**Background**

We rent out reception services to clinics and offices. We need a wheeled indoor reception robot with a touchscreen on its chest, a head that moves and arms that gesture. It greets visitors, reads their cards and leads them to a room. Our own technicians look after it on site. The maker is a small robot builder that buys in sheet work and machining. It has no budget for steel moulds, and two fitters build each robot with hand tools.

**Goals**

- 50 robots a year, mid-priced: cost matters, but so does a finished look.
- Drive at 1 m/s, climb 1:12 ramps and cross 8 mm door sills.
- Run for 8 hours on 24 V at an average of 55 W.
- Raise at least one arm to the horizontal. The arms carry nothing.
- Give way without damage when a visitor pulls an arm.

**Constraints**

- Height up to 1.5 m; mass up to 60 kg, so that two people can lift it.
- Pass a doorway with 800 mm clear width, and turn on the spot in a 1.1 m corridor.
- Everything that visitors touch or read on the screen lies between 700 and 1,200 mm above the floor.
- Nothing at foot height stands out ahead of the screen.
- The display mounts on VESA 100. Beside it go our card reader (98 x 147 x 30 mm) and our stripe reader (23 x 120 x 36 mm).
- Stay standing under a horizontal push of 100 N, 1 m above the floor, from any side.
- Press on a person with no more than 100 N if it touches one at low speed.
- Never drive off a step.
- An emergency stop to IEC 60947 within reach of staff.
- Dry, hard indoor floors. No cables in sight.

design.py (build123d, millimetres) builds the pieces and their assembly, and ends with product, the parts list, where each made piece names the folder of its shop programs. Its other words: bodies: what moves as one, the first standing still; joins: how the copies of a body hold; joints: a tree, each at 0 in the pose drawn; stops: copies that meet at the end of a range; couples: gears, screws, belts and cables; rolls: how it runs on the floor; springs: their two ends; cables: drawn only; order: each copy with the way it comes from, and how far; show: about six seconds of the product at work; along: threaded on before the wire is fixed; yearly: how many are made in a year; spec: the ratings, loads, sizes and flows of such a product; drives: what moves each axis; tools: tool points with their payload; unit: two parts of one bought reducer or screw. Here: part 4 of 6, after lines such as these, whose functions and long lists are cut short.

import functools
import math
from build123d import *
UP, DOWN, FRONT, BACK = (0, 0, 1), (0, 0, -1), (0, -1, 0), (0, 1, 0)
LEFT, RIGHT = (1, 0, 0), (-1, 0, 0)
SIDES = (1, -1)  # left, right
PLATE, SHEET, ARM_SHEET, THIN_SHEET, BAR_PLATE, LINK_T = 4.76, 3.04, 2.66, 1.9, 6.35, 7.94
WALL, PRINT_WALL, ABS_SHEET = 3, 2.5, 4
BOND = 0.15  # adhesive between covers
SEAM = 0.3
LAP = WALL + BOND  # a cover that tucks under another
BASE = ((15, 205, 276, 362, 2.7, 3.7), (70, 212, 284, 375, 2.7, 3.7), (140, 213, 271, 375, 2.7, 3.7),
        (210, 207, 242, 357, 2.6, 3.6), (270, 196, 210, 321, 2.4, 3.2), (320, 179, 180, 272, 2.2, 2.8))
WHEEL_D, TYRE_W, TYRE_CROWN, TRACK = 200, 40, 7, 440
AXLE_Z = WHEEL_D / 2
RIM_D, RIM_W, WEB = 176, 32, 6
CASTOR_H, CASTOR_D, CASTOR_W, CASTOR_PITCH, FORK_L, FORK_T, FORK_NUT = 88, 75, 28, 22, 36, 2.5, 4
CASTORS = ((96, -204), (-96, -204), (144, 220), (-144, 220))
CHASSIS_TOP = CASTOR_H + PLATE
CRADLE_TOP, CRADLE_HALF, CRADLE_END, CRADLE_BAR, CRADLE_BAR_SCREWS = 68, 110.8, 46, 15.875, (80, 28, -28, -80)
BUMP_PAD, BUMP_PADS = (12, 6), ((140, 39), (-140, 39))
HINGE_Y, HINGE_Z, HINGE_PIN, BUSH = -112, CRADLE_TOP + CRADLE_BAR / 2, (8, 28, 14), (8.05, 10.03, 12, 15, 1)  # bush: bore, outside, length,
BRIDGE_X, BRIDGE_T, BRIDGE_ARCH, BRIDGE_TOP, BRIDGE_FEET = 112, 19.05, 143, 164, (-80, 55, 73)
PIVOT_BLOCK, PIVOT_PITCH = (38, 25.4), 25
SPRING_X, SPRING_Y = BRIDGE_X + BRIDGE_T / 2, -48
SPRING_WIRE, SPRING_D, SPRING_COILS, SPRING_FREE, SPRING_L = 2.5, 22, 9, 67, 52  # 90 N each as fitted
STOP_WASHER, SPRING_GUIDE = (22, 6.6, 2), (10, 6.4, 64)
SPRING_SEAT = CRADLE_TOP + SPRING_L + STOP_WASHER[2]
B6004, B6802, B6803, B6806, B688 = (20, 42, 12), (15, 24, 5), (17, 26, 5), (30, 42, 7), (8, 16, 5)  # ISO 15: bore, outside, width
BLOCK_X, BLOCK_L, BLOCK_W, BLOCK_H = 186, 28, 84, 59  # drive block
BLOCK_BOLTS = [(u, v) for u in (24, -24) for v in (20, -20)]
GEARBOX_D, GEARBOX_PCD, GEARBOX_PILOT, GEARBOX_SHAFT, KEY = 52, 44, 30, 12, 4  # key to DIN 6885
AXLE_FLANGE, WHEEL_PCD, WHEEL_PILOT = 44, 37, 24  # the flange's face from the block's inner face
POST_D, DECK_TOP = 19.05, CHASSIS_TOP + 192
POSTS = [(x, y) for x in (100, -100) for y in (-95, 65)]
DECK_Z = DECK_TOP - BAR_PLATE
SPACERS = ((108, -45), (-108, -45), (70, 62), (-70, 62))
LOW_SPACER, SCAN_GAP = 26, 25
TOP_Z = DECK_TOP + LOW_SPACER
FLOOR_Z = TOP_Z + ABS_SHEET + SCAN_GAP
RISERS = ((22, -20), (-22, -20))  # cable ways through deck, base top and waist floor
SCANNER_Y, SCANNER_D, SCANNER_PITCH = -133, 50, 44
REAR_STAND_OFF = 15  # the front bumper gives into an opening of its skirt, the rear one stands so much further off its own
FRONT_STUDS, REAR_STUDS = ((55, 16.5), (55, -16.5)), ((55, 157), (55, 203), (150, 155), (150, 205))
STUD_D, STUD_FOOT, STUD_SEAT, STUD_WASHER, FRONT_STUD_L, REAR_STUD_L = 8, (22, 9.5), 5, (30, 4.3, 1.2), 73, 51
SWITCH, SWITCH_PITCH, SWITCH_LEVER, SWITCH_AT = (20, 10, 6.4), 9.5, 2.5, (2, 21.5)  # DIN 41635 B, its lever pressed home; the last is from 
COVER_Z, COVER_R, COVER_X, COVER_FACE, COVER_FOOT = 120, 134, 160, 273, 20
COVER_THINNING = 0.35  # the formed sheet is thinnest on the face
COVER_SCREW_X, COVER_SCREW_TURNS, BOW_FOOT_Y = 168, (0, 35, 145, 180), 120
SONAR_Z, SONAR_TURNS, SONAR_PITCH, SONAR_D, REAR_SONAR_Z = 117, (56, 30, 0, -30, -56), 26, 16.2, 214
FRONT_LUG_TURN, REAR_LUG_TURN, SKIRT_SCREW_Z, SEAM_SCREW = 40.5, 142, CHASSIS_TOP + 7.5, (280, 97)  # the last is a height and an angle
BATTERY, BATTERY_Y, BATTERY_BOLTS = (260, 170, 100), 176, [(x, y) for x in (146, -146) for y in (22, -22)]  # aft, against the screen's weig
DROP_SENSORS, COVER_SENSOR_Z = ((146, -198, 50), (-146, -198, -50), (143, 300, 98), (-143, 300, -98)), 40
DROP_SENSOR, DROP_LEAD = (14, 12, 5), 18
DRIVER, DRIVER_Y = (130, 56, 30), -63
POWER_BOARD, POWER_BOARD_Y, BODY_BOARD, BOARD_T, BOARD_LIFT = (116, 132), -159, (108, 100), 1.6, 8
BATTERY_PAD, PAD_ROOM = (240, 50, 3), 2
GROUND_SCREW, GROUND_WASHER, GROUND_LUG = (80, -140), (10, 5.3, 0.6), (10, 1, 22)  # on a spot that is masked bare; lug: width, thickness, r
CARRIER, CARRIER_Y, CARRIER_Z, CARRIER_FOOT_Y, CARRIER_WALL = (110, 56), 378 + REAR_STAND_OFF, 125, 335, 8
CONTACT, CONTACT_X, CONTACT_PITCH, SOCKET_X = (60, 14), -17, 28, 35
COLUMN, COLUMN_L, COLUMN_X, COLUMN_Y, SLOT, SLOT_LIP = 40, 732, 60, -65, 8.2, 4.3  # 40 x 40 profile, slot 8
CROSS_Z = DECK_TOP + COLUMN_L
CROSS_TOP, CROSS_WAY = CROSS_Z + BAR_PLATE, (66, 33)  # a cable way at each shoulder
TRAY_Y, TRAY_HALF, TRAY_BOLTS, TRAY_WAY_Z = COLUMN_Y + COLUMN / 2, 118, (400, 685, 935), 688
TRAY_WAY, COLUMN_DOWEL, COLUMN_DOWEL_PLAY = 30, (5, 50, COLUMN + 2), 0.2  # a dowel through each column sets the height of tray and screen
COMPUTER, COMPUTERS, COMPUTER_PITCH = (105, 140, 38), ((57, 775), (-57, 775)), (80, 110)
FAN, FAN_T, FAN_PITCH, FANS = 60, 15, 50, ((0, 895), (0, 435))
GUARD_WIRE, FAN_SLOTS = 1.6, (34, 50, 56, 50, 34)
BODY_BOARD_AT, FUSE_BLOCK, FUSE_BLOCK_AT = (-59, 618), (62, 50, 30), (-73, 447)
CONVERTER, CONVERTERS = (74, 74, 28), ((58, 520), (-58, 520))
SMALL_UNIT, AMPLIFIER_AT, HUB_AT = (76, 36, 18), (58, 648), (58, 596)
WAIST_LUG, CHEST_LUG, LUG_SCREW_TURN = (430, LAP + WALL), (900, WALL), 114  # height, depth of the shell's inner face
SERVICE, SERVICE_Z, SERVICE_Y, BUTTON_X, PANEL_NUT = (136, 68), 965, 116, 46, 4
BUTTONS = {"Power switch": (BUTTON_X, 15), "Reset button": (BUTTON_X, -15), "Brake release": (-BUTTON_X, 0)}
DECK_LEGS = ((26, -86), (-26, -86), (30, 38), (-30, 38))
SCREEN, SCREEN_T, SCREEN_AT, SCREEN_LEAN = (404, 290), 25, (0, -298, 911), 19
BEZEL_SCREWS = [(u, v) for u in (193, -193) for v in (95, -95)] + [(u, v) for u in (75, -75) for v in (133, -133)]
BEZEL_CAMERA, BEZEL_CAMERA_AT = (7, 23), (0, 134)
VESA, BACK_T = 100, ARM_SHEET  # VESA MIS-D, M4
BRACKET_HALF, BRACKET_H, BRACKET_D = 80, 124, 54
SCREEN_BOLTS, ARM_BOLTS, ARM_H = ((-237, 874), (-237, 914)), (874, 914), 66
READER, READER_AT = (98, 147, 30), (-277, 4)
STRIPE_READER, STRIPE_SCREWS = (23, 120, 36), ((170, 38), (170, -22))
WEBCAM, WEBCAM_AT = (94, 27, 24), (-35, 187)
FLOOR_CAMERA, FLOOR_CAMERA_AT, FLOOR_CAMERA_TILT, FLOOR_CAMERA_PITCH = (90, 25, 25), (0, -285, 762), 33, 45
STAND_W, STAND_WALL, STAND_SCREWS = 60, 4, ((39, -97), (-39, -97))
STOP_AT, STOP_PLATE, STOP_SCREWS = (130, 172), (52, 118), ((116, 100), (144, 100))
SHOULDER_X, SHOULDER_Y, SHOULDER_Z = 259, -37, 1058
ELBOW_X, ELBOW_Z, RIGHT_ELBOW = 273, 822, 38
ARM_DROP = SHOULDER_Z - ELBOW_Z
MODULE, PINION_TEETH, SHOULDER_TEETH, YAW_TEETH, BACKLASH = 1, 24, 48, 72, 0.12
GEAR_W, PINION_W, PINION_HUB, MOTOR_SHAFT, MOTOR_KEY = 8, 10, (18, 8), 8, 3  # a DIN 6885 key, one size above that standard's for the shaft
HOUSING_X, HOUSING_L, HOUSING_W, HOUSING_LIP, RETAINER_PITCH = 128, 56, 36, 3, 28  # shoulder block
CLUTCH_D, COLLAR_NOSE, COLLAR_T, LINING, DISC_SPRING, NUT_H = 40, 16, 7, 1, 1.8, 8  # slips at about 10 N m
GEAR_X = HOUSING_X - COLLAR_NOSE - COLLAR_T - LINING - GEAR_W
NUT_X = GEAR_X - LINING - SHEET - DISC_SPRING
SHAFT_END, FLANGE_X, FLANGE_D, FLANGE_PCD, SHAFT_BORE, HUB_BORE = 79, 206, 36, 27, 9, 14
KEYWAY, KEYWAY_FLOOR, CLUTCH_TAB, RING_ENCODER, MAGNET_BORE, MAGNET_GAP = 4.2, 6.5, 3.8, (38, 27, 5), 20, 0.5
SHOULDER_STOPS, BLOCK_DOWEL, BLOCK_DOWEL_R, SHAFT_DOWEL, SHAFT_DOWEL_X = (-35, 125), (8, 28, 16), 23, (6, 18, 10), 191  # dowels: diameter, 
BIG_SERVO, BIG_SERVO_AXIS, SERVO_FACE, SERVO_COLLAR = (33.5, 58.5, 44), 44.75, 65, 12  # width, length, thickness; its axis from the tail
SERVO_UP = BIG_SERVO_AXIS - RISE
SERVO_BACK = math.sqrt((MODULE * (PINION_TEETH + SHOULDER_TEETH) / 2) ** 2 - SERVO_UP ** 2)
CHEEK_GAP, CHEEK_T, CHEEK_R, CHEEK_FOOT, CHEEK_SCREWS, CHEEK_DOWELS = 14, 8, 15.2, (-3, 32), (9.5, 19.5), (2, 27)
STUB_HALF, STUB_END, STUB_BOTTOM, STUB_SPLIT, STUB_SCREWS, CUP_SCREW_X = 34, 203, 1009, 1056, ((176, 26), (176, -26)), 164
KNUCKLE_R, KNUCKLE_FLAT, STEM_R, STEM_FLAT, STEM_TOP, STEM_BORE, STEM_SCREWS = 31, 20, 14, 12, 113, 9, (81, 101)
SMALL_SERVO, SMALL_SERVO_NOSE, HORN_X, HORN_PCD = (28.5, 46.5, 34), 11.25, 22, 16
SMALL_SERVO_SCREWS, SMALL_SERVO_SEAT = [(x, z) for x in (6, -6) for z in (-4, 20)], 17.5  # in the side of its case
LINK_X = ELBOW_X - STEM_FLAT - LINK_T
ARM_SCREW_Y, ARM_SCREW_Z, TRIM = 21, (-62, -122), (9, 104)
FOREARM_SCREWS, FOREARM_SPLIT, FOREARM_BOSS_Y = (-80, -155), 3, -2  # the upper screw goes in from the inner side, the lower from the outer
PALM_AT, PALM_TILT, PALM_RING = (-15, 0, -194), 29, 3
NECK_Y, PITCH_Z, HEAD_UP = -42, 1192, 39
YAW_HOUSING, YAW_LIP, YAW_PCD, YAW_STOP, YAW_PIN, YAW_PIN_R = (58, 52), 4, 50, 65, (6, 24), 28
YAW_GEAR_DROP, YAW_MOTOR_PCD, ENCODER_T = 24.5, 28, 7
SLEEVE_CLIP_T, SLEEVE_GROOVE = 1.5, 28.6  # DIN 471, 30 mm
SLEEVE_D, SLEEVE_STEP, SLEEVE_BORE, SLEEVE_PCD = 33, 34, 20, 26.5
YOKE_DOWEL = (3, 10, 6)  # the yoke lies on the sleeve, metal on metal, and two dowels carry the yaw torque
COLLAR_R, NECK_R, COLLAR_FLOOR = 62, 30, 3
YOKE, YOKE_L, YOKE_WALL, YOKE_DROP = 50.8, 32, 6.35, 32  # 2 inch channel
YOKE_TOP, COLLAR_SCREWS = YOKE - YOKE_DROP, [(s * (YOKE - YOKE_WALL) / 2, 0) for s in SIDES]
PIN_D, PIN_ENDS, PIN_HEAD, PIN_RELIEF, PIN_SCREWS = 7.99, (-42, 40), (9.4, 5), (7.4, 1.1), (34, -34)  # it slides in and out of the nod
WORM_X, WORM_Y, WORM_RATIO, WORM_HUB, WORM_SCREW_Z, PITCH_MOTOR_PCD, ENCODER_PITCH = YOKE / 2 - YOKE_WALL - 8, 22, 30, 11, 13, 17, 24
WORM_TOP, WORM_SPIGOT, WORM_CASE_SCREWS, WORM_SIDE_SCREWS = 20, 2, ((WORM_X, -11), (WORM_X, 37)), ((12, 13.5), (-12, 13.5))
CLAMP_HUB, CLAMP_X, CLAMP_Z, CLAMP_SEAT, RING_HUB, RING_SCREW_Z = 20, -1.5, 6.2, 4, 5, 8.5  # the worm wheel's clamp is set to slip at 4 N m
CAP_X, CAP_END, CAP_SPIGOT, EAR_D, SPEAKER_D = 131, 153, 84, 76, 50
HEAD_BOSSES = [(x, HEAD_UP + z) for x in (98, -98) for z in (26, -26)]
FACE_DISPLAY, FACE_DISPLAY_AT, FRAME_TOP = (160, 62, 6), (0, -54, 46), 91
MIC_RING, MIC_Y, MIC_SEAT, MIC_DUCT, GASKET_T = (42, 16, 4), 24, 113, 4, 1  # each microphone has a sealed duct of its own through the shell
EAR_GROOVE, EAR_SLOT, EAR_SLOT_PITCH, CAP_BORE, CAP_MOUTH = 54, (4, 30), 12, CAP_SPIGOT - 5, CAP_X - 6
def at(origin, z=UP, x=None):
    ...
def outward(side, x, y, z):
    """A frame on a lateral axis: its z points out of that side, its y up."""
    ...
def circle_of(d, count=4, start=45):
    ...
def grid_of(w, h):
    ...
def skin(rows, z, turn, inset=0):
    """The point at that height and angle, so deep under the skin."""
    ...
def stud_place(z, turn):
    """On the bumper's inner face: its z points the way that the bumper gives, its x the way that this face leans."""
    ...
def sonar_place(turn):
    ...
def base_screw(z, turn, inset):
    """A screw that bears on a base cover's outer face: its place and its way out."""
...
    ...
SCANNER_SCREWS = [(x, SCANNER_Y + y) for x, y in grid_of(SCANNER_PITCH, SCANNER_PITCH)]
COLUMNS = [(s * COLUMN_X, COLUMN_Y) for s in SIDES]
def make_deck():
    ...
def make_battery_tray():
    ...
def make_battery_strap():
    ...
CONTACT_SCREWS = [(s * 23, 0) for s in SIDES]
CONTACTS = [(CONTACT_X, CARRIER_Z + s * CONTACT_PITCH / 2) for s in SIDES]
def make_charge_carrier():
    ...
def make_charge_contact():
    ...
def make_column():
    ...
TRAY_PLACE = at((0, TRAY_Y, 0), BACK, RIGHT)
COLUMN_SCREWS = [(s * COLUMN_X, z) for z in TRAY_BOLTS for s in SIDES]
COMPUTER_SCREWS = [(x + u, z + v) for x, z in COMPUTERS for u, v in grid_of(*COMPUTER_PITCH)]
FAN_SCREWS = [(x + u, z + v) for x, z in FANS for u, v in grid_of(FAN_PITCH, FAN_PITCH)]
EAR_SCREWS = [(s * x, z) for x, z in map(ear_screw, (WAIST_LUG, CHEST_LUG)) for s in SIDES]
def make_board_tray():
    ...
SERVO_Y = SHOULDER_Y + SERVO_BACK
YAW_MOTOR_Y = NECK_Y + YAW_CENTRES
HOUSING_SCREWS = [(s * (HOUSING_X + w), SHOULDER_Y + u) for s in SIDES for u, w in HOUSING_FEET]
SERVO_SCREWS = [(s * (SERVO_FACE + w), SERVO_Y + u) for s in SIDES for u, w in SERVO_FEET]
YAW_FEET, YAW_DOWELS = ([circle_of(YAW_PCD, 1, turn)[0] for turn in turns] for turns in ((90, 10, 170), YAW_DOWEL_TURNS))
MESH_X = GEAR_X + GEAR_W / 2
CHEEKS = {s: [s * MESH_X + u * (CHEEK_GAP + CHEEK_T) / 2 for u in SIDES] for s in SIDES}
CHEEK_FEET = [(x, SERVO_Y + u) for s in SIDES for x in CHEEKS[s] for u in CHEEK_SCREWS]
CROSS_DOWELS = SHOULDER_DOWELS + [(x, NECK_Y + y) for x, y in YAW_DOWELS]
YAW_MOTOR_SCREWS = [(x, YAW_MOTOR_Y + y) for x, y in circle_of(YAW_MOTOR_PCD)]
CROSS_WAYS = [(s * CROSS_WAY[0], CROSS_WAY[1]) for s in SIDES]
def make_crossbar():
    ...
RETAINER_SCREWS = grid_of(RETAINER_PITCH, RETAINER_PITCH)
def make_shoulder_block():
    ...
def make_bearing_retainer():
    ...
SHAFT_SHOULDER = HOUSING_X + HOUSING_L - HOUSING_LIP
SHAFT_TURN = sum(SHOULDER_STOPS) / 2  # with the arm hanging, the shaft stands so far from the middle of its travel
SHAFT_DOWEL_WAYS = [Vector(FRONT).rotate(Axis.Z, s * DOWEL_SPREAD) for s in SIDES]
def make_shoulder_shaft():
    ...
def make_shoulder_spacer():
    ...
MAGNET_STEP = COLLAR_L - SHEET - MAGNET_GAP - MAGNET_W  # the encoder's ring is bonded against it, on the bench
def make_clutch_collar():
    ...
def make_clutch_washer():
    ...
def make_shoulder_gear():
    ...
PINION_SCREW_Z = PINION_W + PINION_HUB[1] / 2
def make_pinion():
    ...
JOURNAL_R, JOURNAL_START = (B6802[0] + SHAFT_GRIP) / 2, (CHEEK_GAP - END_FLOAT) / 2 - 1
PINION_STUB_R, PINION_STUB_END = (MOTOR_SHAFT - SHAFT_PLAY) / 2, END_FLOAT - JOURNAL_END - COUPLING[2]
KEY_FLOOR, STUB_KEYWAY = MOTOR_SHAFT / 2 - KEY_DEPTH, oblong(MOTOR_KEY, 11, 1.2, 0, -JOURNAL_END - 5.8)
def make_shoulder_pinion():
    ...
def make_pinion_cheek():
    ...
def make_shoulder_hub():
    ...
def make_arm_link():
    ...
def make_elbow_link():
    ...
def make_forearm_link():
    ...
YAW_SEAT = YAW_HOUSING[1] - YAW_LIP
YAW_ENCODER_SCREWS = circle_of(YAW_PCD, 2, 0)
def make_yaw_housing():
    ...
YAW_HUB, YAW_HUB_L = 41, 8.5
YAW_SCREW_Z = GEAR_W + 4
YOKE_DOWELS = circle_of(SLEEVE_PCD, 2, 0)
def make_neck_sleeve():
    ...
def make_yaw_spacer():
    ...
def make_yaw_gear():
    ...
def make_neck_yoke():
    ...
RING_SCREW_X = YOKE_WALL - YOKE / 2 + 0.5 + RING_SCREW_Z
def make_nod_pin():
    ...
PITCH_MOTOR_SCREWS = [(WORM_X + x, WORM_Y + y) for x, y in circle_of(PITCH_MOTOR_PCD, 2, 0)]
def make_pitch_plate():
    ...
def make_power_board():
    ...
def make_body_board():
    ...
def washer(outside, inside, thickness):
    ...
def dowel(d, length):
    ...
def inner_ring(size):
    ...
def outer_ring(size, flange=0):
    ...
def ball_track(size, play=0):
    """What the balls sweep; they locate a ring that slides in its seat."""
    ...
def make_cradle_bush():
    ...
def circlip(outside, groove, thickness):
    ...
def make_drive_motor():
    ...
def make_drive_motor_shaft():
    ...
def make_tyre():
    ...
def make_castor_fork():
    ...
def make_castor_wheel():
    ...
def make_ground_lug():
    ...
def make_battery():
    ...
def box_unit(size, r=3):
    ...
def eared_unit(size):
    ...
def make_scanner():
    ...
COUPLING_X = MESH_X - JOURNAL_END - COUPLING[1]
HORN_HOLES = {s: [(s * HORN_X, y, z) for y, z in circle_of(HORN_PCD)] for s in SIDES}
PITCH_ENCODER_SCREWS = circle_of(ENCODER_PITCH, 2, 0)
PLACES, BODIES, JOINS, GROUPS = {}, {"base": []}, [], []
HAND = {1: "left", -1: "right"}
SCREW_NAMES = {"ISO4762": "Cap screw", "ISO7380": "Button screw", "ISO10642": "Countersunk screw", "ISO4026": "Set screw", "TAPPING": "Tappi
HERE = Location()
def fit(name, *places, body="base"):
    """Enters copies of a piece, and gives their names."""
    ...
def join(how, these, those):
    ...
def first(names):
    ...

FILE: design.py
def put(names, way=UP, travel=70):
    return [{"put": names, "from": [round(v, 4) for v in Vector(way)], "travel": travel}]


def group(name, *work):
    GROUPS.append({"group": name, "steps": sum(work, [])})
    return ["@" + name]


def way_out(place):
    return Plane(place).z_dir


def screws(standard, places, body="base", sunk=0):
    kind, size = standard.split()
    return put(fit(f"{SCREW_NAMES[kind]} {size}", *places, body=body), way_out(places[0]), float(size.split("x")[1]) + 2 + sunk)


def on(frame, points, z=0):
    return [frame * Pos(u, v, z) for u, v in points]


def under(frame, points, z=0):
    return [place * Rot(180, 0, 0) for place in on(frame, points, z)]


def bearing(name, place, housing, shaft, bodies, way, travel=40):
    """Its outer ring is pressed into the housing and its inner ring onto the shaft, where these are named; otherwise it slides."""
    outer, inner = fit(f"{name} outer ring", place, body=bodies[0]), fit(f"{name} inner ring", place, body=bodies[1])
    return put(join("press", outer, housing) + join("press", inner, shaft), way, travel)


def ring_encoder(name, place, shaft, bodies, way, travel=70):
    """The reading head, and its magnet ring, which is bonded to the shaft."""
    return put(fit(name, place, body=bodies[0]) + join("glue", fit(f"{name} ring", place * Pos(0, 0, MAGNET_GAP), body=bodies[1]), shaft), way, travel)


def spaced_board(name, frame, size):
    corners = board_holes(size)
    return (put(fit("Board spacer", *on(frame, corners)), way_out(frame)) + put(fit(name, frame * Pos(0, 0, BOARD_LIFT)), way_out(frame))
            + screws("ISO7380 M3x16", on(frame, corners, BOARD_LIFT + BOARD_T)))


def by_its_ears(name, size, *frames):
    return put(fit(name, *frames), way_out(frames[0])) + screws("ISO7380 M3x6", [p for frame in frames for p in on(frame, unit_ears(size), 2)])


def with_nut(name, thread, place, wall):
    return put(fit(name, place), way_out(place)) + put(fit(f"Panel nut M{thread}", place * Pos(0, 0, -wall - PANEL_NUT)), -way_out(place), 50)


def drive(side):
    body, out, inward = f"{HAND[side]} wheel", (side, 0, 0), (-side, 0, 0)
    axis = lambda x: outward(side, x, 0, AXLE_Z)
    face, housing, axle = axis(BLOCK_X - PLATE), fit("Drive block", axis(BLOCK_X), body="cradle"), fit("Axle", axis(BLOCK_X), body=body)
    motor = group(f"{HAND[side]} motor", first(fit("Drive motor", face, body="cradle") + fit("Drive motor shaft", face, body=body)), put(fit("Motor plate", face, body="cradle"), out),
                  screws("ISO10642 M4x12", on(face, circle_of(GEARBOX_PCD), PLATE - 0.12), "cradle"))
    return group(f"{HAND[side]} drive", first(housing), *(bearing("Wheel bearing", axis(BLOCK_X + k * B6004[2]), housing, axle, ("cradle", body), inward) for k in (1, 0)),
                 put(axle, out), put(fit("Axle circlip", axis(BLOCK_X - CIRCLIP_T), body=body), inward, 10), put(motor, inward, 40),
                 screws("ISO4762 M5x35", on(axis(BLOCK_X + BLOCK_L), BLOCK_BOLTS), "cradle"), screws("ISO4026 M4x5", [axis(BLOCK_X) * at((KEY_TOP + 5, 0, KEY_SCREW_Z), LEFT)], body))


def pivot(side):
    housing = fit("Pivot block", Pos(side * BRIDGE_X, HINGE_Y, CASTOR_H) * Rot(0, 0, 90 - 90 * side))
    return group(f"{HAND[side]} pivot", first(housing), put(join("press", fit("Cradle bush", outward(side, BRIDGE_X, HINGE_Y, HINGE_Z)), housing), (-side, 0, 0), 15))


def cradle():
    below, guide_end = Pos(0, 0, CRADLE_TOP - PLATE), SPRING_SEAT - STOP_WASHER[2] - SPRING_GUIDE[2]
    bar = fit("Cradle bar", Pos(0, HINGE_Y, HINGE_Z), body="cradle")
    pins = (put(join("press", fit("Hinge pin", outward(s, CRADLE_HALF - HINGE_PIN[2], HINGE_Y, HINGE_Z), body="cradle"), bar), (s, 0, 0), 20) for s in SIDES)
    plate = fit("Cradle", below, body="cradle")
    unit = group("cradle", first(plate), put(join("glue", fit("Bump pad", *on(HERE, BUMP_PADS, CRADLE_TOP), body="cradle"), plate)),
                 put(group("cradle bar", first(bar), *pins)), screws("ISO4762 M5x16", under(below, CRADLE_SCREWS), "cradle"),
                 *(put(drive(s)) for s in SIDES), screws("ISO4762 M6x16", under(below, BLOCK_SCREWS), "cradle"), *(put(pivot(s), (s, 0, 0), 20) for s in SIDES),
                 put(fit("Cradle spring", *on(HERE, SPRINGS, CRADLE_TOP), body="cradle")), put(fit("Stop washer", *on(HERE, SPRINGS, CRADLE_TOP + SPRING_L))))
    return (put(unit, DOWN, 80) + screws("ISO4762 M5x40", under(HERE, PIVOT_SCREWS, CASTOR_H - PIVOT_BLOCK[1]))
            + put(fit("Spring guide", *on(HERE, SPRINGS, guide_end)), DOWN) + put(fit("Stop washer", *under(HERE, SPRINGS, guide_end)), DOWN, 10)
            + screws("ISO4762 M6x80", under(HERE, SPRINGS, guide_end - STOP_WASHER[2])))


def cover_sensor(side):
    """Looks down from the inside of a wheel cover's face."""
    return at((side * (COVER_FACE - WALL + COVER_THINNING - BOND - DROP_SENSOR[1] / 2), 0, COVER_SENSOR_Z), DOWN, BACK)


def wheel(side):
    body, out = f"{HAND[side]} wheel", (side, 0, 0)
    axis, cover_axis = (lambda x: outward(side, x, 0, AXLE_Z)), (lambda x: outward(side, x, 0, COVER_Z))
    hub, cover = fit("Wheel", axis(BLOCK_X + AXLE_FLANGE), body=body), fit("Wheel cover", cover_axis(0))
    shod = group(f"{HAND[side]} tyred wheel", first(hub), put(join("glue", fit("Tyre", axis(TRACK / 2), body=body), hub), out))
    trimmed = group(f"{HAND[side]} wheel cover", first(cover), *(bonded(name, cover, out, cover_axis(COVER_FACE + BOND)) for name in ("Wheel ring", "Wheel cap")),
                    bonded("Drop sensor", cover, (-side, 0, 0), cover_sensor(side)))
    return (put(shod, out) + screws("ISO4762 M5x12", on(axis(BLOCK_X + AXLE_FLANGE + WEB), circle_of(WHEEL_PCD)), body) + put(trimmed, out, 130)
            + sum((screws("TAPPING 3.5x13", [cover_axis(COVER_SCREW_X) * at(way * (COVER_SCREW_R + SEAM), way)]) for way in COVER_SCREW_WAYS), []))


def castor_axle(x, y):
    return x, y, CASTOR_D / 2


def castor(k, x, y):
    plate = Pos(x, y, CASTOR_H)
    return (put(fit("Castor fork", plate) + fit("Castor wheel", at(castor_axle(x, y), LEFT, DOWN), body=f"castor wheel {k}"), DOWN, 25)
            + screws("ISO10642 M5x12", on(plate, FORK_SCREWS, PLATE - 0.15)))


def chassis():
    below, top = Pos(0, 0, CASTOR_H), Pos(0, 0, CHASSIS_TOP)
    work = first(fit("Chassis", below))
    work += by_its_ears("Drop sensor", DROP_SENSOR, *(frame * Rot(180, 0, 0) for frame in DROP_FRAMES))
    for k, place in enumerate(CASTORS, 1):
        work += castor(k, *place)
    work += put(fit("Deck post", *on(top, POSTS))) + put(fit("Bridge", *(outward(1, s * SPRING_X - BRIDGE_T / 2, 0, 0) for s in SIDES)))
    work += screws("ISO4762 M6x16", under(below, POSTS + BRIDGE_SCREWS)) + cradle()
    work += put(fit("Cover bow", *(outward(s, 0, 0, COVER_Z) for s in SIDES))) + put([fit(f"{end} lug {hand}", HERE)[0] for end in ("Front", "Rear") for hand in HAND.values()])
    work += screws("TAPPING 4.2x16", under(below, BOW_FEET + SKIRT_SCREWS))
    work += by_its_ears("Wheel driver", DRIVER, top * Pos(0, DRIVER_Y)) + spaced_board("Power board", top * Pos(0, POWER_BOARD_Y), POWER_BOARD)
    work += put(fit("Toothed washer", *on(top, [GROUND_SCREW]))) + put(fit("Ground lug", *on(top, [GROUND_SCREW], GROUND_WASHER[2])))
    work += screws("ISO7380 M5x8", on(top, [GROUND_SCREW], GROUND_WASHER[2] + GROUND_LUG[1])) + put(fit("Grommet 12", *on(below, DROP_WAYS)), UP, 10)
    bed = top * Pos(0, BATTERY_Y, THIN_SHEET)
    work += put(fit("Battery tray", top * Pos(0, BATTERY_Y))) + put(fit("Battery", bed)) + put(join("glue", fit("Battery pad", bed * Pos(0, 0, BATTERY[2])), ["Battery-1"]))
    work += put(fit("Battery strap", bed), UP, 110) + screws("ISO4762 M5x10", on(bed, BATTERY_BOLTS, THIN_SHEET))
    pads = [at((x, CARRIER_Y, z), BACK, LEFT) for x, z in CONTACTS]
    charger = group("charge carrier", first(fit("Charge carrier", HERE)), put(fit("Charge contact", *pads), BACK),
                    screws("TAPPING 2.9x9.5", [p for frame in pads for p in on(frame, CONTACT_SCREWS, THIN_SHEET)]),
                    with_nut("Charge socket", 16, at((SOCKET_X, CARRIER_Y, CARRIER_Z), BACK), CARRIER_WALL))
    return work + put(charger) + screws("TAPPING 4.2x16", under(below, CARRIER_SCREWS))


def columns():
    below, top = Pos(0, 0, DECK_Z), Pos(0, 0, DECK_TOP)
    deck = group("deck", first(fit("Deck", below)), put(fit("Grommet 22", *on(below, RISERS)), UP, 10), put(fit("Column", *on(top, COLUMNS))), screws("ISO4762 M8x25", under(below, COLUMNS)),
                 put(fit("Laser scanner", top * Pos(0, SCANNER_Y))), screws("ISO4762 M3x10", under(below, SCANNER_SCREWS)))
    work = put(deck) + screws("ISO4762 M6x16", on(top, POSTS))
    work += put(fit("Lower spacer", *on(top, SPACERS))) + put(fit("Base top", Pos(0, 0, TOP_Z)), UP, COLUMN_L)
    work += put(fit("Upper spacer", *on(HERE, SPACERS, TOP_Z + ABS_SHEET))) + put(fit("Waist floor", Pos(0, 0, FLOOR_Z)), UP, COLUMN_L)
    work += screws("ISO4762 M5x65", on(HERE, SPACERS, FLOOR_Z + ABS_SHEET))
    for y, way, heights in ((TRAY_Y, BACK, TRAY_BOLTS), (ARM_FOOT_Y, FRONT, ARM_BOLTS)):
        for z in heights:
            work += put(fit("Slot nut", *(at((x, y, z), way, LEFT) for x, _ in COLUMNS)), UP, round(CROSS_Z - z + 15))
    for k, (x, y) in enumerate(COLUMNS, 1):
        work += put(join("press", fit("Column dowel", at((x, y - COLUMN_DOWEL[1] / 2, ARM_Z), BACK)), [f"Column-{k}"]), BACK, COLUMN_DOWEL[1])
    face, plate = TRAY_PLACE * Pos(0, 0, SHEET), fit("Board tray", TRAY_PLACE)
    tray = group("board tray", first(plate), put(join("press", fit("Clinch nut M4", *under(TRAY_PLACE, FAN_SCREWS)), plate), FRONT, 5), put(fit("Grommet 30", TRAY_PLACE * Pos(0, TRAY_WAY_Z)), BACK, 10),
                 put(fit("Computer", *on(face, COMPUTERS)), BACK), screws("ISO7380 M4x8", under(TRAY_PLACE, COMPUTER_SCREWS)),
                 put(fit("Fan", *on(face, FANS)), BACK), put(fit("Fan guard", *on(face, FANS, FAN_T)), BACK), screws("ISO7380 M4x25", on(face, FAN_SCREWS, FAN_T + GUARD_WIRE)),
                 by_its_ears("Servo converter", CONVERTER, face * Pos(*CONVERTERS[0])), by_its_ears("Logic converter", CONVERTER, face * Pos(*CONVERTERS[1])),
                 by_its_ears("Amplifier", SMALL_UNIT, face * Pos(*AMPLIFIER_AT)), by_its_ears("USB hub", SMALL_UNIT, face * Pos(*HUB_AT)),
                 by_its_ears("Fuse block", FUSE_BLOCK, face * Pos(*FUSE_BLOCK_AT)), spaced_board("Body board", face * Pos(*BODY_BOARD_AT), BODY_BOARD))
    work += put(tray, BACK, 150) + screws("ISO7380 M5x12", on(face, COLUMN_SCREWS))
    work += put(fit("Screen arm", *(Pos(0, ARM_FOOT_Y, ARM_Z) * Rot(0, 90 - 90 * s, 0) for s in SIDES)), FRONT)
    return work + screws("ISO7380 M5x12", [at((x, ARM_FOOT_Y - ARM_SHEET, z), FRONT) for x, _ in COLUMNS for z in ARM_BOLTS])


HALF_PITCH = 180 / PINION_TEETH


def pinion(place, body, way):
    return put(fit("Pinion", place, body=body), way, 30) + screws("ISO4026 M4x5", [place * at((0, MOTOR_SHAFT / 2 + 5, PINION_SCREW_Z), BACK)], body)


def shoulder(side):
    hand, out, inward = HAND[side], (side, 0, 0), (-side, 0, 0)
    body, rotor = f"{hand} upper arm", f"{hand} shoulder rotor"
    axis = lambda x: outward(side, x, SHOULDER_Y, SHOULDER_Z)
    keyed = lambda x: axis(x) * Rot(0, 0, side * SHAFT_TURN)
    stack = lambda name, x: put(fit(name, keyed(x), body=body), inward, 50)
    mesh = math.degrees(math.atan2(SERVO_UP, SERVO_BACK))
    toward = lambda turn: (0, math.cos(math.radians(turn)), math.sin(math.radians(turn)))
    housing, shaft, nose = fit("Shoulder block", axis(HOUSING_X)), fit("Shoulder shaft", keyed(0), body=body), keyed(HOUSING_X - COLLAR_NOSE - COLLAR_T)
    collar, encoder = fit("Clutch collar", nose, body=body), axis(HOUSING_X - SHEET - RING_ENCODER[2])
    dowels = [keyed(SHAFT_DOWEL_X) * at(way * (FLANGE_D / 2 - SHAFT_DOWEL[2]), way) for way in SHAFT_DOWEL_WAYS]
    pinned = group(f"{hand} shoulder shaft", first(shaft), *(put(join("press", fit("Shaft dowel", place, body=body), shaft), way_out(place), 15) for place in dowels))
    ringed = group(f"{hand} clutch collar", first(collar), bonded("Shoulder encoder ring", collar, out, nose * Pos(0, 0, MAGNET_STEP), body))
    unit = group(f"{hand} shoulder", first(housing), put(join("press", fit("Block dowel", axis(HOUSING_X + HOUSING_L - BLOCK_DOWEL[2]) * Pos(0, -BLOCK_DOWEL_R)), housing), out, 20),
                 bearing("Shoulder bearing", axis(SHAFT_SHOULDER - B6803[2]), [], [], ("base", body), inward, 80),
                 put(pinned, out, 125), put(fit("Shoulder spacer", axis(HOUSING_X + B6803[2]), body=body), inward, 115),
                 bearing("Shoulder bearing", axis(HOUSING_X), [], [], ("base", body), inward, 60), put(fit("Bearing retainer", axis(HOUSING_X - SHEET)), inward, 60),
                 put(fit("Shoulder encoder", encoder), inward), screws("ISO4762 M3x16", under(encoder, RETAINER_SCREWS)),
                 put(ringed, inward, 60), screws("ISO4026 M4x12", [nose * at((0, KEYWAY_FLOOR + 12, COLLAR_T / 2), BACK)], body),
                 stack("Clutch lining", GEAR_X + GEAR_W), put(fit("Shoulder gear", at((side * GEAR_X, SHOULDER_Y, SHOULDER_Z), out, toward(mesh)), body=body), inward, 50),
                 stack("Clutch lining", GEAR_X - LINING), stack("Clutch washer", NUT_X + DISC_SPRING), stack("Disc spring", NUT_X), stack("Clutch nut", NUT_X - NUT_H))
    motor = lambda x: at((side * x, SERVO_Y, SHOULDER_Z + SERVO_UP), out, toward(mesh + 9 * HALF_PITCH))
    journal = lambda s: at((side * MESH_X + s * (JOURNAL_START + B6802[2]), SERVO_Y, SHOULDER_Z + SERVO_UP), (-s, 0, 0))
    gear = fit("Shoulder pinion", motor(MESH_X), body=rotor)
    key = put(fit("Coupling key", motor(MESH_X + PINION_STUB_END) * Pos(KEY_FLOOR + MOTOR_KEY / 2, 0), body=rotor), Plane(motor(0)).x_dir, 15)
    carrier = group(f"{hand} pinion", first(gear), key, *(bearing("Pinion bearing", journal(s), [], gear, ("base", rotor), (s, 0, 0), 10) for s in SIDES),
                    *(put(fit("Pinion cheek", outward(1, x - CHEEK_T / 2, SERVO_Y, SHOULDER_Z + SERVO_UP)), (s, 0, 0), 10) for s, x in zip(SIDES, CHEEKS[side])),
                    put(fit("Coupling", motor(COUPLING_X), body=rotor), inward, 15))
    servo = fit("Shoulder servo", outward(side, SERVO_FACE, SERVO_Y, SHOULDER_Z + SERVO_UP)) + fit("Shoulder servo shaft", motor(SERVO_FACE), body=rotor)
    return put(group(f"{hand} shoulder gearing", first(unit), put(carrier, toward(mesh)))) + put(servo, inward, 12)  # the two come down onto their dowels together, in mesh


def yaw_drive():
    level, below = lambda z: Pos(0, NECK_Y, CROSS_TOP + z), Pos(0, 0, CROSS_Z)
    housing, sleeve, gear = fit("Yaw housing", level(0)), fit("Neck sleeve", level(0), body="neck"), fit("Yaw gear", level(-YAW_GEAR_DROP), body="neck")
    unit = group("yaw bearings", first(housing), bearing("Yaw bearing", level(YAW_SEAT - B6806[2]), [], sleeve, ("base", "neck"), DOWN, 55), put(sleeve, UP, 85),
                 put(fit("Yaw spacer", level(B6806[2]), body="neck"), DOWN), bearing("Yaw bearing", level(0), [], [], ("base", "neck"), DOWN),
                 put(fit("Sleeve circlip", level(-SLEEVE_CLIP_T), body="neck"), DOWN, 30), ring_encoder("Yaw encoder", level(YAW_HOUSING[1]), sleeve, ("base", "neck"), UP, 90),
                 screws("ISO4762 M3x12", on(level(YAW_HOUSING[1] + ENCODER_T), YAW_ENCODER_SCREWS)))
    pinned = group("yaw gear", first(gear), put(join("press", fit("Stop pin", level(-YAW_GEAR_DROP) * Pos(0, -YAW_PIN_R), body="neck"), gear), UP, 15))
    motor, turn = Pos(0, YAW_MOTOR_Y, CROSS_TOP), Rot(0, 0, 90 + HALF_PITCH)
    return (put(unit) + screws("ISO7380 M4x12", under(below * Pos(0, NECK_Y), YAW_FEET))
            + put(fit("Yaw motor", motor * Rot(180, 0, 0)) + fit("Yaw motor shaft", motor * turn * Rot(180, 0, 0), body="yaw rotor"))
            + screws("ISO7380 M3x10", under(below, YAW_MOTOR_SCREWS)) + put(pinned, DOWN, 30) + screws("ISO7380 M4x10", [level(YAW_SCREW_Z - YAW_GEAR_DROP) * at((YAW_HUB / 2, 0, 0), LEFT)], "neck")
            + pinion(motor * turn * Pos(0, 0, -YAW_GEAR_DROP - (PINION_W - GEAR_W) / 2), "yaw rotor", DOWN))


def crossbar():
    below = Pos(0, 0, CROSS_Z)
    plate = fit("Crossbar", below)
    unit = group("crossbar", first(plate), put(join("press", fit("Cross dowel", *on(below, CROSS_DOWELS)), plate), UP, 14), put(fit("Grommet 18", *on(below, CROSS_WAYS)), UP, 10),
                 *map(shoulder, SIDES), screws("ISO4762 M4x16", under(below, HOUSING_SCREWS + CHEEK_FEET)),
                 screws("ISO4762 M3x12", under(below, SERVO_SCREWS)), yaw_drive())
    return put(unit) + screws("ISO4762 M8x25", on(HERE, COLUMNS, CROSS_TOP))


def bent_elbow(side):
    return Pos(side * ELBOW_X, SHOULDER_Y, ELBOW_Z) * Rot(0 if side > 0 else -RIGHT_ELBOW, 0, 0)


def arm(side):
    hand, out, inward, handed = HAND[side], (side, 0, 0), (-side, 0, 0), Rot(0, 0, 90 - 90 * side)
    upper, lower = f"{hand} upper arm", f"{hand} forearm"
    elbow, bent, ball = Pos(side * ELBOW_X, SHOULDER_Y, ELBOW_Z), bent_elbow(side), Pos(side * SHOULDER_X, SHOULDER_Y, SHOULDER_Z)
    link, palm = outward(side, LINK_X, SHOULDER_Y, SHOULDER_Z), bent * handed * PALM.location
    inner, ring_ = fit(f"Forearm inner {hand}", bent, body=lower), fit("Palm ring", palm, body=lower)
    unit = group(f"{hand} arm", first(fit("Elbow link", elbow, body=upper)), put(fit("Elbow servo", elbow, body=upper) + fit("Elbow horn", bent, body=lower), out),
                 screws("ISO4762 M2.5x6", [elbow * at((x, SMALL_SERVO_SEAT, z), BACK) for x, z in SMALL_SERVO_SCREWS], upper, 12),
                 put(fit("Forearm link", bent, body=lower), -way_out(bent)),
                 *(screws("ISO7380 M2.5x6", [bent * at((s * (HORN_X + THIN_SHEET), y, z), (s, 0, 0)) for _, y, z in HORN_HOLES[s]], lower) for s in SIDES),
                 put(inner, inward), put(fit(f"Forearm outer {hand}", bent, body=lower), out),
                 *(screws("TAPPING 3.5x16", [bent * at((s * 5, FOREARM_BOSS_Y, z), (s, 0, 0))], lower) for z, s in zip(FOREARM_SCREWS, (-side, side))),
                 put(join("glue", ring_, inner), way_out(palm), 20), put(join("glue", fit("Palm cap", palm * Pos(0, 0, PALM_RING), body=lower), ring_), way_out(palm), 20),
                 put(fit("Arm link", link, body=upper), inward), screws("ISO4762 M4x14", under(link, [(0, z - ARM_DROP) for z in STEM_SCREWS]), upper),
                 put(fit("Grommet 12 thick", link, body=upper), out, 12), put(fit("Upper arm inner", ball * handed, body=upper), inward),
                 screws("TAPPING 3.5x16", on(link, [(-side * ARM_SCREW_Y, z) for z in ARM_SCREW_Z], LINK_T), upper))
    outer, stub_ = fit(f"Upper arm outer {hand}", ball, body=upper), Pos(0, SHOULDER_Y, SHOULDER_Z) * handed
    return (put(fit("Shoulder hub", outward(side, FLANGE_X, SHOULDER_Y, SHOULDER_Z), body=upper), out) + put(unit, out) + screws("ISO4762 M4x60", on(link, circle_of(FLANGE_PCD), LINK_T), upper)
            + put(outer, out) + screws("TAPPING 3.5x19", on(link, [(side * ARM_SCREW_Y, z) for z in ARM_SCREW_Z], LINK_T + 4), upper)
            + put(join("glue", fit(f"Arm trim {hand}", ball, body=upper), outer), out, 20)
            + put(fit("Shoulder cup", stub_), DOWN) + screws("ISO4762 M4x10", under(stub_, [(CUP_SCREW_X, 0)], STUB_BOTTOM + 3 - SHOULDER_Z), sunk=5)
            + put(fit("Shoulder hood", stub_)) + screws("TAPPING 3.5x16", under(stub_, STUB_SCREWS, STUB_SPLIT - 4 - SHOULDER_Z), sunk=45))


def bonded(name, to, way, place=HERE, body="base"):
    return put(join("glue", fit(name, place, body=body), to), way)


def guide(name, place, length, skirt):
    """With its switch, and in front its drop sensor, screwed on beforehand."""
    part, switch = fit(name, place), place * switch_place(length)
    work = put(fit("Bumper switch", switch), way_out(switch), 20) + screws("TAPPING 2.2x13", on(switch, SWITCH_SCREWS, SWITCH[2]))
    if name.startswith("Front"):
        sensor = place * GUIDE_SENSOR
        work += put(fit("Drop sensor", sensor), DOWN) + screws("TAPPING 2.9x9.5", on(sensor, unit_ears(DROP_SENSOR), 2))
    return put(group(part[0].lower().replace("-", " "), first(join("glue", part, skirt)), work), way_out(place))


def bumper(end, way, studs, skirt):
    body, places, in_front = f"{end.lower()} bumper", [stud_place(*stud) for stud in studs], way == FRONT
    shell = fit(f"{end} bumper", HERE if in_front else Pos(0, REAR_STAND_OFF), body=body)
    stud, length = ("Front bumper stud", FRONT_STUD_L) if in_front else ("Bumper stud", REAR_STUD_L)
    guides = [(f"Front guide {HAND[side]}", place) for side, place in FRONT_GUIDES.items()] if in_front else [("Rear guide", place) for place in places]
    work = sum((bonded(f"Light carrier {hand}", skirt, BACK, carrier_place(side)) for side, hand in HAND.items() if in_front), [])
    work += bonded(f"{end} light", [f"Light carrier {hand}-1" for hand in HAND.values()] if in_front else skirt, way)
    work += sum((guide(name, place, length, skirt) for name, place in guides), [])
    unit = group(body, first(shell), *(bonded(stud, shell, way_out(place), place, body) for place in places),
                 put(fit("Bumper spring", *(place * Pos(0, 0, STUD_SEAT) for place in places), body=body), way_out(places[0]), length))
    work += put(unit, way, 200) + put(fit("Stud washer", *(place * Pos(0, 0, length) for place in places), body=body), way_out(places[0]), 10)
    return work + screws("TAPPING 3.5x9.5", [place * Pos(0, 0, length + STUD_WASHER[2]) for place in places], body)


def base_cover(end, way, sonars, lug_turn, studs):
    skirt = fit(f"{end} skirt", HERE)
    unit = group(f"{end.lower()} base cover", first(skirt), bonded(f"{end} hood", skirt, way), *(bonded("Sonar", skirt, -way_out(place), place) for place in sonars),
                 bumper(end, way, studs, skirt), *(bonded(f"Base lug {hand}", skirt, BACK) for hand in HAND.values() if way == FRONT))
    work = put(unit, way, 380)
    for side in SIDES:
        work += screws("TAPPING 3.5x16", [at(*base_screw(SKIRT_SCREW_Z, side * lug_turn, LAP - SEAM / 2))], sunk=12)
        work += screws("TAPPING 3.5x19", [at(*base_screw(SEAM_SCREW[0], side * SEAM_SCREW[1], -0.2))]) if way == BACK else []
    return work


REAR_SONAR = at((0, skin(BASE, REAR_SONAR_Z, 180, LAP).Y - 2.5, REAR_SONAR_Z), BACK, LEFT)
SWITCHES = {name: at((x, SERVICE_Y, SERVICE_Z + z), BACK) for name, (x, z) in {"Stop button": (0, 0), **BUTTONS}.items()}


def torso():
    chest, back = fit("Chest front", HERE), fit("Chest back", HERE)
    waist, belly_ring, panel = ["Waist front-1"], ["Belly ring-1"], ["Chest panel-1"]
    front = group("torso front", first(chest), bonded("Waist front", chest, BACK), *(bonded(f"{level} lug {hand}", shell, BACK) for level, shell in (("Chest", chest), ("Waist", waist)) for hand in HAND.values()),
                  bonded("Belly ring", chest, FRONT), bonded("Belly disc", belly_ring, FRONT), bonded("Belly light", belly_ring, BACK),
                  [{"put": join("glue", fit("Chest panel", HERE), chest), "path": [[0, 0.4, 0], [0, 11, 24], [0, 100, 0]]}], bonded("Chest light", panel, FRONT), bonded("Chest lamp", panel, BACK), bonded("Sensor window", panel, FRONT))
    rear = group("torso back", first(back), bonded("Waist back", back, FRONT), bonded("Service panel", back, FRONT),
                 *(with_nut(name, 22 if name == "Stop button" else 19, place, WALL) for name, place in SWITCHES.items()))
    deck = fit("Shoulder deck", HERE)
    work = put(group("shoulder deck", first(deck), put(join("glue", fit("Insert M4", *under(HERE, DECK_LEGS, CROSS_TOP)), deck), DOWN, 10)), UP, 140)
    work += screws("ISO4762 M4x14", under(HERE, DECK_LEGS, CROSS_Z), sunk=27)
    work += put(front, FRONT, 260) + screws("TAPPING 4.2x16", on(TRAY_PLACE, EAR_SCREWS, SHEET)) + put(rear, BACK, 180)
    for point, way in (shell_screw(level, side) for level in (WAIST_LUG, CHEST_LUG) for side in SIDES):
        work += screws("TAPPING 3.5x13", [at(point, way)])
    return work


NOD = Pos(0, NECK_Y, PITCH_Z)

def head():
    along_pin, plate, worm = NOD * at((0, 0, 0), LEFT, DOWN), NOD * Pos(0, 0, WORM_TOP), NOD * Pos(WORM_X, WORM_Y)
    motor, encoder = worm * Pos(0, 0, WORM_TOP + SHEET) * Rot(180, 0, 0), NOD * outward(1, YOKE_WALL - YOKE / 2, 0, 0)
    yoke, pin, frame = fit("Neck yoke", NOD, body="neck"), fit("Nod pin", along_pin, body="head"), fit("Head frame", NOD, body="head")
    collared = group("neck yoke", first(yoke), put(fit("Neck collar", NOD, body="neck"), DOWN), screws("ISO7380 M3x8", under(NOD, COLLAR_SCREWS, -YOKE_DROP - COLLAR_FLOOR), "neck"))
    work = put(join("press", fit("Yoke dowel", *on(NOD, YOKE_DOWELS, -YOKE_DROP - YOKE_DOWEL[2]), body="neck"), ["Neck sleeve-1"]), UP, 10)
    work += put(collared) + screws("ISO4762 M3x14", on(NOD, circle_of(SLEEVE_PCD), YOKE_WALL - YOKE_DROP), "neck")
    work += put(fit("Grommet 16", NOD * Pos(0, 0, -YOKE_DROP), body="neck"), UP, 10)
    for s in SIDES:
        work += bearing("Nod bearing", NOD * outward(s, YOKE / 2 + 1 - B688[2], 0, 0), yoke, [], ("neck", "head"), (s, 0, 0), 10)
    nod_drive = group("nod drive", first(fit("Pitch plate", plate, body="neck")), put(fit("Pitch motor", motor, body="neck") + fit("Pitch motor shaft", motor, body="pitch rotor")),
                      screws("ISO7380 M2.5x6", under(plate, PITCH_MOTOR_SCREWS), "neck"),
                      put(fit("Worm case", NOD, body="neck") + fit("Worm", worm, body="pitch rotor") + fit("Worm wheel", along_pin, body="head"), DOWN, 35),
                      screws("ISO4762 M3x8", on(plate, WORM_CASE_SCREWS, SHEET), "neck"), screws("ISO4026 M3x4", [worm * at((WORM_HUB / 2, 0, WORM_SCREW_Z), LEFT)], "pitch rotor", 4))
    work += [{"put": nod_drive, "path": [[-WORM_SPIGOT - 0.5, 0, 0], [0, 0, 70]]}] + screws("ISO7380 M3x12", [NOD * at((YOKE / 2, y, z), LEFT) for y, z in WORM_SIDE_SCREWS], "neck")
    work += put(fit("Pitch encoder", encoder, body="neck") + fit("Pitch encoder ring", encoder * Pos(0, 0, 0.5), body="head"))
    work += screws("ISO7380 M2.5x10", under(encoder, PITCH_ENCODER_SCREWS, -YOKE_WALL), "neck")
    fitted = group("head frame", first(frame), bonded("Face display", frame, FRONT, NOD * at(FACE_DISPLAY_AT, FRONT, LEFT), "head"))
    work += put(fitted, UP, 100) + put(join("clamp", pin, ["Worm wheel-1"]), LEFT, 90)
    work += screws("ISO4762 M3x10", [NOD * at(p, BACK) for p in (*((x, 8, 0) for x in PIN_SCREWS), (CLAMP_X, CLAMP_SEAT, CLAMP_Z))], "head")
    work += screws("ISO4026 M3x4", [NOD * at((RING_SCREW_X, PIN_D / 2 + 3, 0), BACK)], "head")
    visor, shell, lens = fit("Visor", NOD, body="head"), fit("Head shell", NOD, body="head"), NOD * CAMERA_PLANE.location
    face = group("visor", first(visor), put(join("glue", fit("Insert M3", *(NOD * at((x, -2, z), BACK) for x, z in HEAD_BOSSES), body="head"), visor), BACK, 10),
                 bonded("Camera bezel", visor, way_out(lens), NOD, "head"), bonded("Face camera", ["Camera bezel-1"], way_out(lens), lens, "head"))
    ducted = group("head shell", first(shell), bonded("Microphone gasket", shell, DOWN, NOD * Pos(0, MIC_Y, MIC_SEAT - GASKET_T), "head"),
                   bonded("Microphone ring", ["Microphone gasket-1"], DOWN, NOD * Pos(0, MIC_Y, MIC_SEAT - GASKET_T - MIC_RING[2]), "head"))
    work += put(face, FRONT, 120) + put(ducted, BACK, 120) + screws("ISO4762 M3x14", [NOD * at((x, 6, z), BACK) for x, z in HEAD_BOSSES], "head")
    for s in SIDES:
        ear = NOD * Pos(0, 0, HEAD_UP) * Rot(0, 90 * s, 0)
        cap = join("glue", fit("Head cap", ear, body="head"), visor)
        work += put(group(f"{HAND[s]} ear", first(cap), bonded("Speaker", cap, (-s, 0, 0), ear * Pos(0, 0, CAP_END - PRINT_WALL), "head"),
                          bonded("Speaker lid", cap, (-s, 0, 0), ear * Pos(0, 0, CAP_MOUTH), "head")), (s, 0, 0), 20)
    return work


def screen():
    out, rear = way_out(SCREEN_PLACE), -SCREEN_T - BACK_T
    bezel, back, camera = fit("Screen bezel", SCREEN_PLACE), fit("Screen back", BRACKET_PLACE), SCREEN_PLACE * Pos(*WEBCAM_AT, -2)
    nutted = group("screen back", first(back), put(join("press", fit("Clinch nut M4", *on(SCREEN_PLACE, BACK_NUTS, -SCREEN_T)), back), out, 5))
    bracket = fit("Screen bracket", BRACKET_PLACE)
    nuts = (put(join("press", fit("Clinch nut M5", *(at((s * (BRACKET_HALF - ARM_SHEET), y, z), (-s, 0, 0)) for y, z in SCREEN_BOLTS)), bracket), (-s, 0, 0), 5) for s in SIDES)
    mount, lens = group("screen bracket", first(bracket), *nuts), FLOOR_CAMERA_PLANE.location
    stop = group("front stop button", first(fit("Stop plate", BRACKET_PLACE)), with_nut("Stop button", 22, BRACKET_PLACE * Pos(*STOP_AT), ARM_SHEET))
    stand = group("floor camera", first(fit("Camera stand", BRACKET_PLACE)), put(fit("Floor camera", lens), -FLOOR_CAMERA_PLANE.y_dir, 30),
                  screws("ISO4762 M3x8", under(lens, FLOOR_CAMERA_SCREWS, -FLOOR_CAMERA[2] - STAND_WALL)))
    unit = group("screen", first(bezel), put(join("glue", fit("Touch glass", SCREEN_PLACE), bezel) + fit("Display", SCREEN_PLACE), out), bonded("Bezel camera", bezel, out, SCREEN_PLACE * Pos(*BEZEL_CAMERA_AT)),
                 put(nutted, -out), screws("TAPPING 3.5x13", under(SCREEN_PLACE, BEZEL_SCREWS, rear)),
                 put(fit("Card reader", SCREEN_PLACE * Pos(*READER_AT, -SCREEN_T)), out), screws("ISO7380 M4x8", under(SCREEN_PLACE, READER_SCREWS, rear)),
                 put(fit("Stripe reader", SCREEN_PLACE), LEFT), screws("ISO7380 M4x10", under(SCREEN_PLACE, STRIPE_SCREWS, rear - 4)),
                 put(mount, -out), screws("ISO7380 M4x8", under(BRACKET_PLACE, grid_of(VESA, VESA), -ARM_SHEET)),
                 put(fit("Grommet 64", *under(BRACKET_PLACE, [(0, 0)], BACK_T)), -out, 10), put(stand, -out), screws("ISO7380 M4x10", under(BRACKET_PLACE, STAND_SCREWS, -STAND_WALL)),
                 put(stop, -out), screws("ISO7380 M4x8", under(BRACKET_PLACE, STOP_SCREWS, -ARM_SHEET)),
                 put(join("clamp", fit("Webcam clip", SCREEN_PLACE * Pos(WEBCAM_AT[0], 0)), bezel) + fit("Webcam", camera) + fit("Webcam lens", camera * Pos(0, 0, -3)), Plane(SCREEN_PLACE).y_dir, 35))
    return put(unit, FRONT) + sum((screws("ISO7380 M5x8", [at((s * (BRACKET_HALF + ARM_SHEET), y, z), (s, 0, 0)) for y, z in SCREEN_BOLTS]) for s in SIDES), [])


ORDER = (chassis() + columns() + crossbar() + arm(1) + arm(-1) + wheel(1) + wheel(-1) + base_cover("Front", FRONT, map(sonar_place, SONAR_TURNS), FRONT_LUG_TURN, FRONT_STUDS)
         + base_cover("Rear", BACK, [REAR_SONAR], REAR_LUG_TURN, REAR_STUDS) + torso() + head() + screen())


def copies(name, piece):
    return [place * piece for place in PLACES[name]]


if __name__ == "__main__":
    assembly = Compound(children=[
        *copies("Front skirt", make_front_skirt()),  # Front skirt
        *copies("Rear skirt", make_rear_skirt()),  # Rear skirt
        *copies("Front hood", make_front_hood()),  # Front hood
        *copies("Rear hood", make_rear_hood()),  # Rear hood
        *copies("Front bumper", make_front_bumper()),  # Front bumper
        *copies("Rear bumper", make_rear_bumper()),  # Rear bumper
        *copies("Wheel cover", make_wheel_cover()),  # Wheel cover
        *copies("Chest front", make_chest_front()),  # Chest front
        *copies("Chest back", make_chest_back()),  # Chest back
        *copies("Waist front", make_waist_front()),  # Waist front
        *copies("Waist back", make_waist_back()),  # Waist back
        *copies("Wheel ring", make_wheel_ring()),  # Wheel ring
        *copies("Screen bezel", make_screen_bezel()),  # Screen bezel
        *copies("Base top", make_base_top()),  # Base top
        *copies("Waist floor", make_waist_floor()),  # Waist floor
        *copies("Speaker lid", make_speaker_lid()),  # Speaker lid
        *copies("Microphone gasket", make_microphone_gasket()),  # Microphone gasket
        *copies("Belly ring", make_belly_ring()),  # Belly ring
        *copies("Chest light", make_chest_light()),  # Chest light
        *copies("Belly disc", make_belly_disc()),  # Belly disc
        *copies("Sensor window", make_sensor_window()),  # Sensor window
        *copies("Visor", make_visor()),  # Visor
        *copies("Palm ring", make_palm_ring()),  # Palm ring
        *copies("Camera bezel", make_camera_bezel()),  # Camera bezel
        *copies("Wheel cap", make_wheel_cap()),  # Wheel cap
        *copies("Upper arm inner", make_upper_arm_inner()),  # Upper arm inner
        *copies("Upper arm outer left", make_upper_arm_outer_left()),  # Upper arm outer left
        *copies("Upper arm outer right", make_upper_arm_outer_right()),  # Upper arm outer right
        *copies("Forearm inner left", make_forearm_inner_left()),  # Forearm inner left
        *copies("Forearm inner right", make_forearm_inner_right()),  # Forearm inner right
        *copies("Forearm outer left", make_forearm_outer_left()),  # Forearm outer left
        *copies("Forearm outer right", make_forearm_outer_right()),  # Forearm outer right
        *copies("Palm cap", make_palm_cap()),  # Palm cap
        *copies("Head cap", make_head_cap()),  # Head cap
        *copies("Head shell", make_head_shell()),  # Head shell
        *copies("Shoulder cup", make_shoulder_cup()),  # Shoulder cup
        *copies("Chest panel", make_chest_panel()),  # Chest panel
        *copies("Service panel", make_service_panel()),  # Service panel
        *copies("Shoulder hood", make_shoulder_hood()),  # Shoulder hood
        *copies("Neck collar", make_neck_collar()),  # Neck collar
        *copies("Shoulder deck", make_shoulder_deck()),  # Shoulder deck
        *copies("Arm trim left", make_arm_trim_left()),  # Arm trim left
        *copies("Arm trim right", make_arm_trim_right()),  # Arm trim right
        *copies("Front lug left", make_front_lug_left()),  # Front lug left
        *copies("Front lug right", make_front_lug_right()),  # Front lug right
        *copies("Rear lug left", make_rear_lug_left()),  # Rear lug left
        *copies("Rear lug right", make_rear_lug_right()),  # Rear lug right
        *copies("Base lug left", make_base_lug_left()),  # Base lug left
        *copies("Base lug right", make_base_lug_right()),  # Base lug right
        *copies("Cover bow", make_cover_bow()),  # Cover bow
        *copies("Bumper stud", make_bumper_stud()),  # Bumper stud
        *copies("Front bumper stud", make_front_bumper_stud()),  # Front bumper stud
        *copies("Front guide left", make_front_guide_left()),  # Front guide left
        *copies("Front guide right", make_front_guide_right()),  # Front guide right
        *copies("Rear guide", make_rear_guide()),  # Rear guide
        *copies("Light carrier left", make_light_carrier_left()),  # Light carrier left
        *copies("Light carrier right", make_light_carrier_right()),  # Light carrier right
        *copies("Waist lug left", make_waist_lug_left()),  # Waist lug left
        *copies("Waist lug right", make_waist_lug_right()),  # Waist lug right
        *copies("Chest lug left", make_chest_lug_left()),  # Chest lug left
        *copies("Chest lug right", make_chest_lug_right()),  # Chest lug right
        *copies("Head frame", make_head_frame()),  # Head frame
        *copies("Charge carrier", make_charge_carrier()),  # Charge carrier
        *copies("Camera stand", make_camera_stand()),  # Camera stand
        *copies("Chassis", make_chassis()),  # Chassis
        *copies("Cradle", make_cradle()),  # Cradle
        *copies("Deck", make_deck()),  # Deck
        *copies("Battery tray", make_battery_tray()),  # Battery tray
        *copies("Battery strap", make_battery_strap()),  # Battery strap
        *copies("Screen arm", make_screen_arm()),  # Screen arm
        *copies("Screen bracket", make_screen_bracket()),  # Screen bracket
        *copies("Stop plate", make_stop_plate()),  # Stop plate
        *copies("Screen back", make_screen_back()),  # Screen back
        *copies("Board tray", make_board_tray()),  # Board tray
        *copies("Forearm link", make_forearm_link()),  # Forearm link
        *copies("Drive block", make_drive_block()),  # Drive block
        *copies("Wheel", make_wheel()),  # Wheel
        *copies("Deck post", make_deck_post()),  # Deck post
        *copies("Bridge", make_bridge()),  # Bridge
        *copies("Pivot block", make_pivot_block()),  # Pivot block
        *copies("Cradle bar", make_cradle_bar()),  # Cradle bar
        *copies("Crossbar", make_crossbar()),  # Crossbar
        *copies("Shoulder block", make_shoulder_block()),  # Shoulder block
        *copies("Pinion cheek", make_pinion_cheek()),  # Pinion cheek
        *copies("Bearing retainer", make_bearing_retainer()),  # Bearing retainer
        *copies("Shoulder spacer", make_shoulder_spacer()),  # Shoulder spacer
        *copies("Shoulder hub", make_shoulder_hub()),  # Shoulder hub
        *copies("Arm link", make_arm_link()),  # Arm link
        *copies("Yaw housing", make_yaw_housing()),  # Yaw housing
        *copies("Neck sleeve", make_neck_sleeve()),  # Neck sleeve
        *copies("Yaw spacer", make_yaw_spacer()),  # Yaw spacer
        *copies("Neck yoke", make_neck_yoke()),  # Neck yoke
        *copies("Pitch plate", make_pitch_plate()),  # Pitch plate
        *copies("Column", make_column()),  # Column
        *copies("Elbow link", make_elbow_link()),  # Elbow link
        *copies("Motor plate", make_motor_plate()),  # Motor plate
        *copies("Clutch washer", make_clutch_washer()),  # Clutch washer
        *copies("Axle", make_axle()),  # Axle
        *copies("Clutch collar", make_clutch_collar()),  # Clutch collar
        *copies("Shoulder gear", make_shoulder_gear()),  # Shoulder gear
        *copies("Shoulder pinion", make_shoulder_pinion()),  # Shoulder pinion
        *copies("Pinion", make_pinion()),  # Pinion
        *copies("Yaw gear", make_yaw_gear()),  # Yaw gear
        *copies("Shoulder shaft", make_shoulder_shaft()),  # Shoulder shaft
        *copies("Nod pin", make_nod_pin()),  # Nod pin
        *copies("Cradle spring", make_cradle_spring()),  # Cradle spring
        *copies("Bumper spring", make_bumper_spring()),  # Bumper spring
        *copies("Charge contact", make_charge_contact()),  # Charge contact
        *copies("Power board", make_power_board()),  # Power board
        *copies("Body board", make_body_board()),  # Body board
        *copies("Drive motor", make_drive_motor()),  # Drive motor
        *copies("Drive motor shaft", make_drive_motor_shaft()),  # Drive motor shaft
        *copies("Tyre", make_tyre()),  # Tyre
        *copies("Castor fork", make_castor_fork()),  # Castor fork
        *copies("Castor wheel", make_castor_wheel()),  # Castor wheel
        *copies("Stop washer", washer(*STOP_WASHER)),  # Stop washer
        *copies("Bump pad", dowel(*BUMP_PAD)),  # Bump pad
        *copies("Cradle bush", make_cradle_bush()),  # Cradle bush
        *copies("Hinge pin", dowel(*HINGE_PIN[:2])),  # Hinge pin
        *copies("Spring guide", washer(*SPRING_GUIDE)),  # Spring guide
        *copies("Stud washer", washer(*STUD_WASHER)),  # Stud washer
        *copies("Wheel bearing outer ring", outer_ring(B6004)),  # Wheel bearing outer ring
        *copies("Wheel bearing inner ring", inner_ring(B6004)),  # Wheel bearing inner ring
        *copies("Shoulder bearing outer ring", outer_ring(B6803)),  # Shoulder bearing outer ring
        *copies("Shoulder bearing inner ring", inner_ring(B6803)),  # Shoulder bearing inner ring
        *copies("Pinion bearing outer ring", outer_ring(B6802, 1)),  # Pinion bearing outer ring
        *copies("Pinion bearing inner ring", inner_ring(B6802)),  # Pinion bearing inner ring
        *copies("Yaw bearing outer ring", outer_ring(B6806) - ball_track(B6806, 0.15)),  # Yaw bearing outer ring
        *copies("Yaw bearing inner ring", inner_ring(B6806) + ball_track(B6806)),  # Yaw bearing inner ring
        *copies("Nod bearing outer ring", outer_ring(B688, 1)),  # Nod bearing outer ring
        *copies("Nod bearing inner ring", inner_ring(B688)),  # Nod bearing inner ring
        *copies("Axle circlip", circlip(23, AXLE_GROOVE, CIRCLIP_T)),  # Axle circlip
        *copies("Sleeve circlip", circlip(34, SLEEVE_GROOVE, SLEEVE_CLIP_T)),  # Sleeve circlip
        *copies("Battery", make_battery()),  # Battery
        *copies("Ground lug", make_ground_lug()),  # Ground lug
        *copies("Toothed washer", washer(*GROUND_WASHER)),  # Toothed washer
        *copies("Battery pad", box_unit(BATTERY_PAD)),  # Battery pad
        *copies("Wheel driver", eared_unit(DRIVER)),  # Wheel driver
        *copies("Drop sensor", eared_unit(DROP_SENSOR)),  # Drop sensor
        *copies("Board spacer", washer(6, 3.2, BOARD_LIFT)),  # Board spacer
        *copies("Lower spacer", washer(10, 5.3, LOW_SPACER)),  # Lower spacer
        *copies("Upper spacer", washer(10, 5.3, SCAN_GAP)),  # Upper spacer
        *copies("Laser scanner", make_scanner()),  # Laser scanner
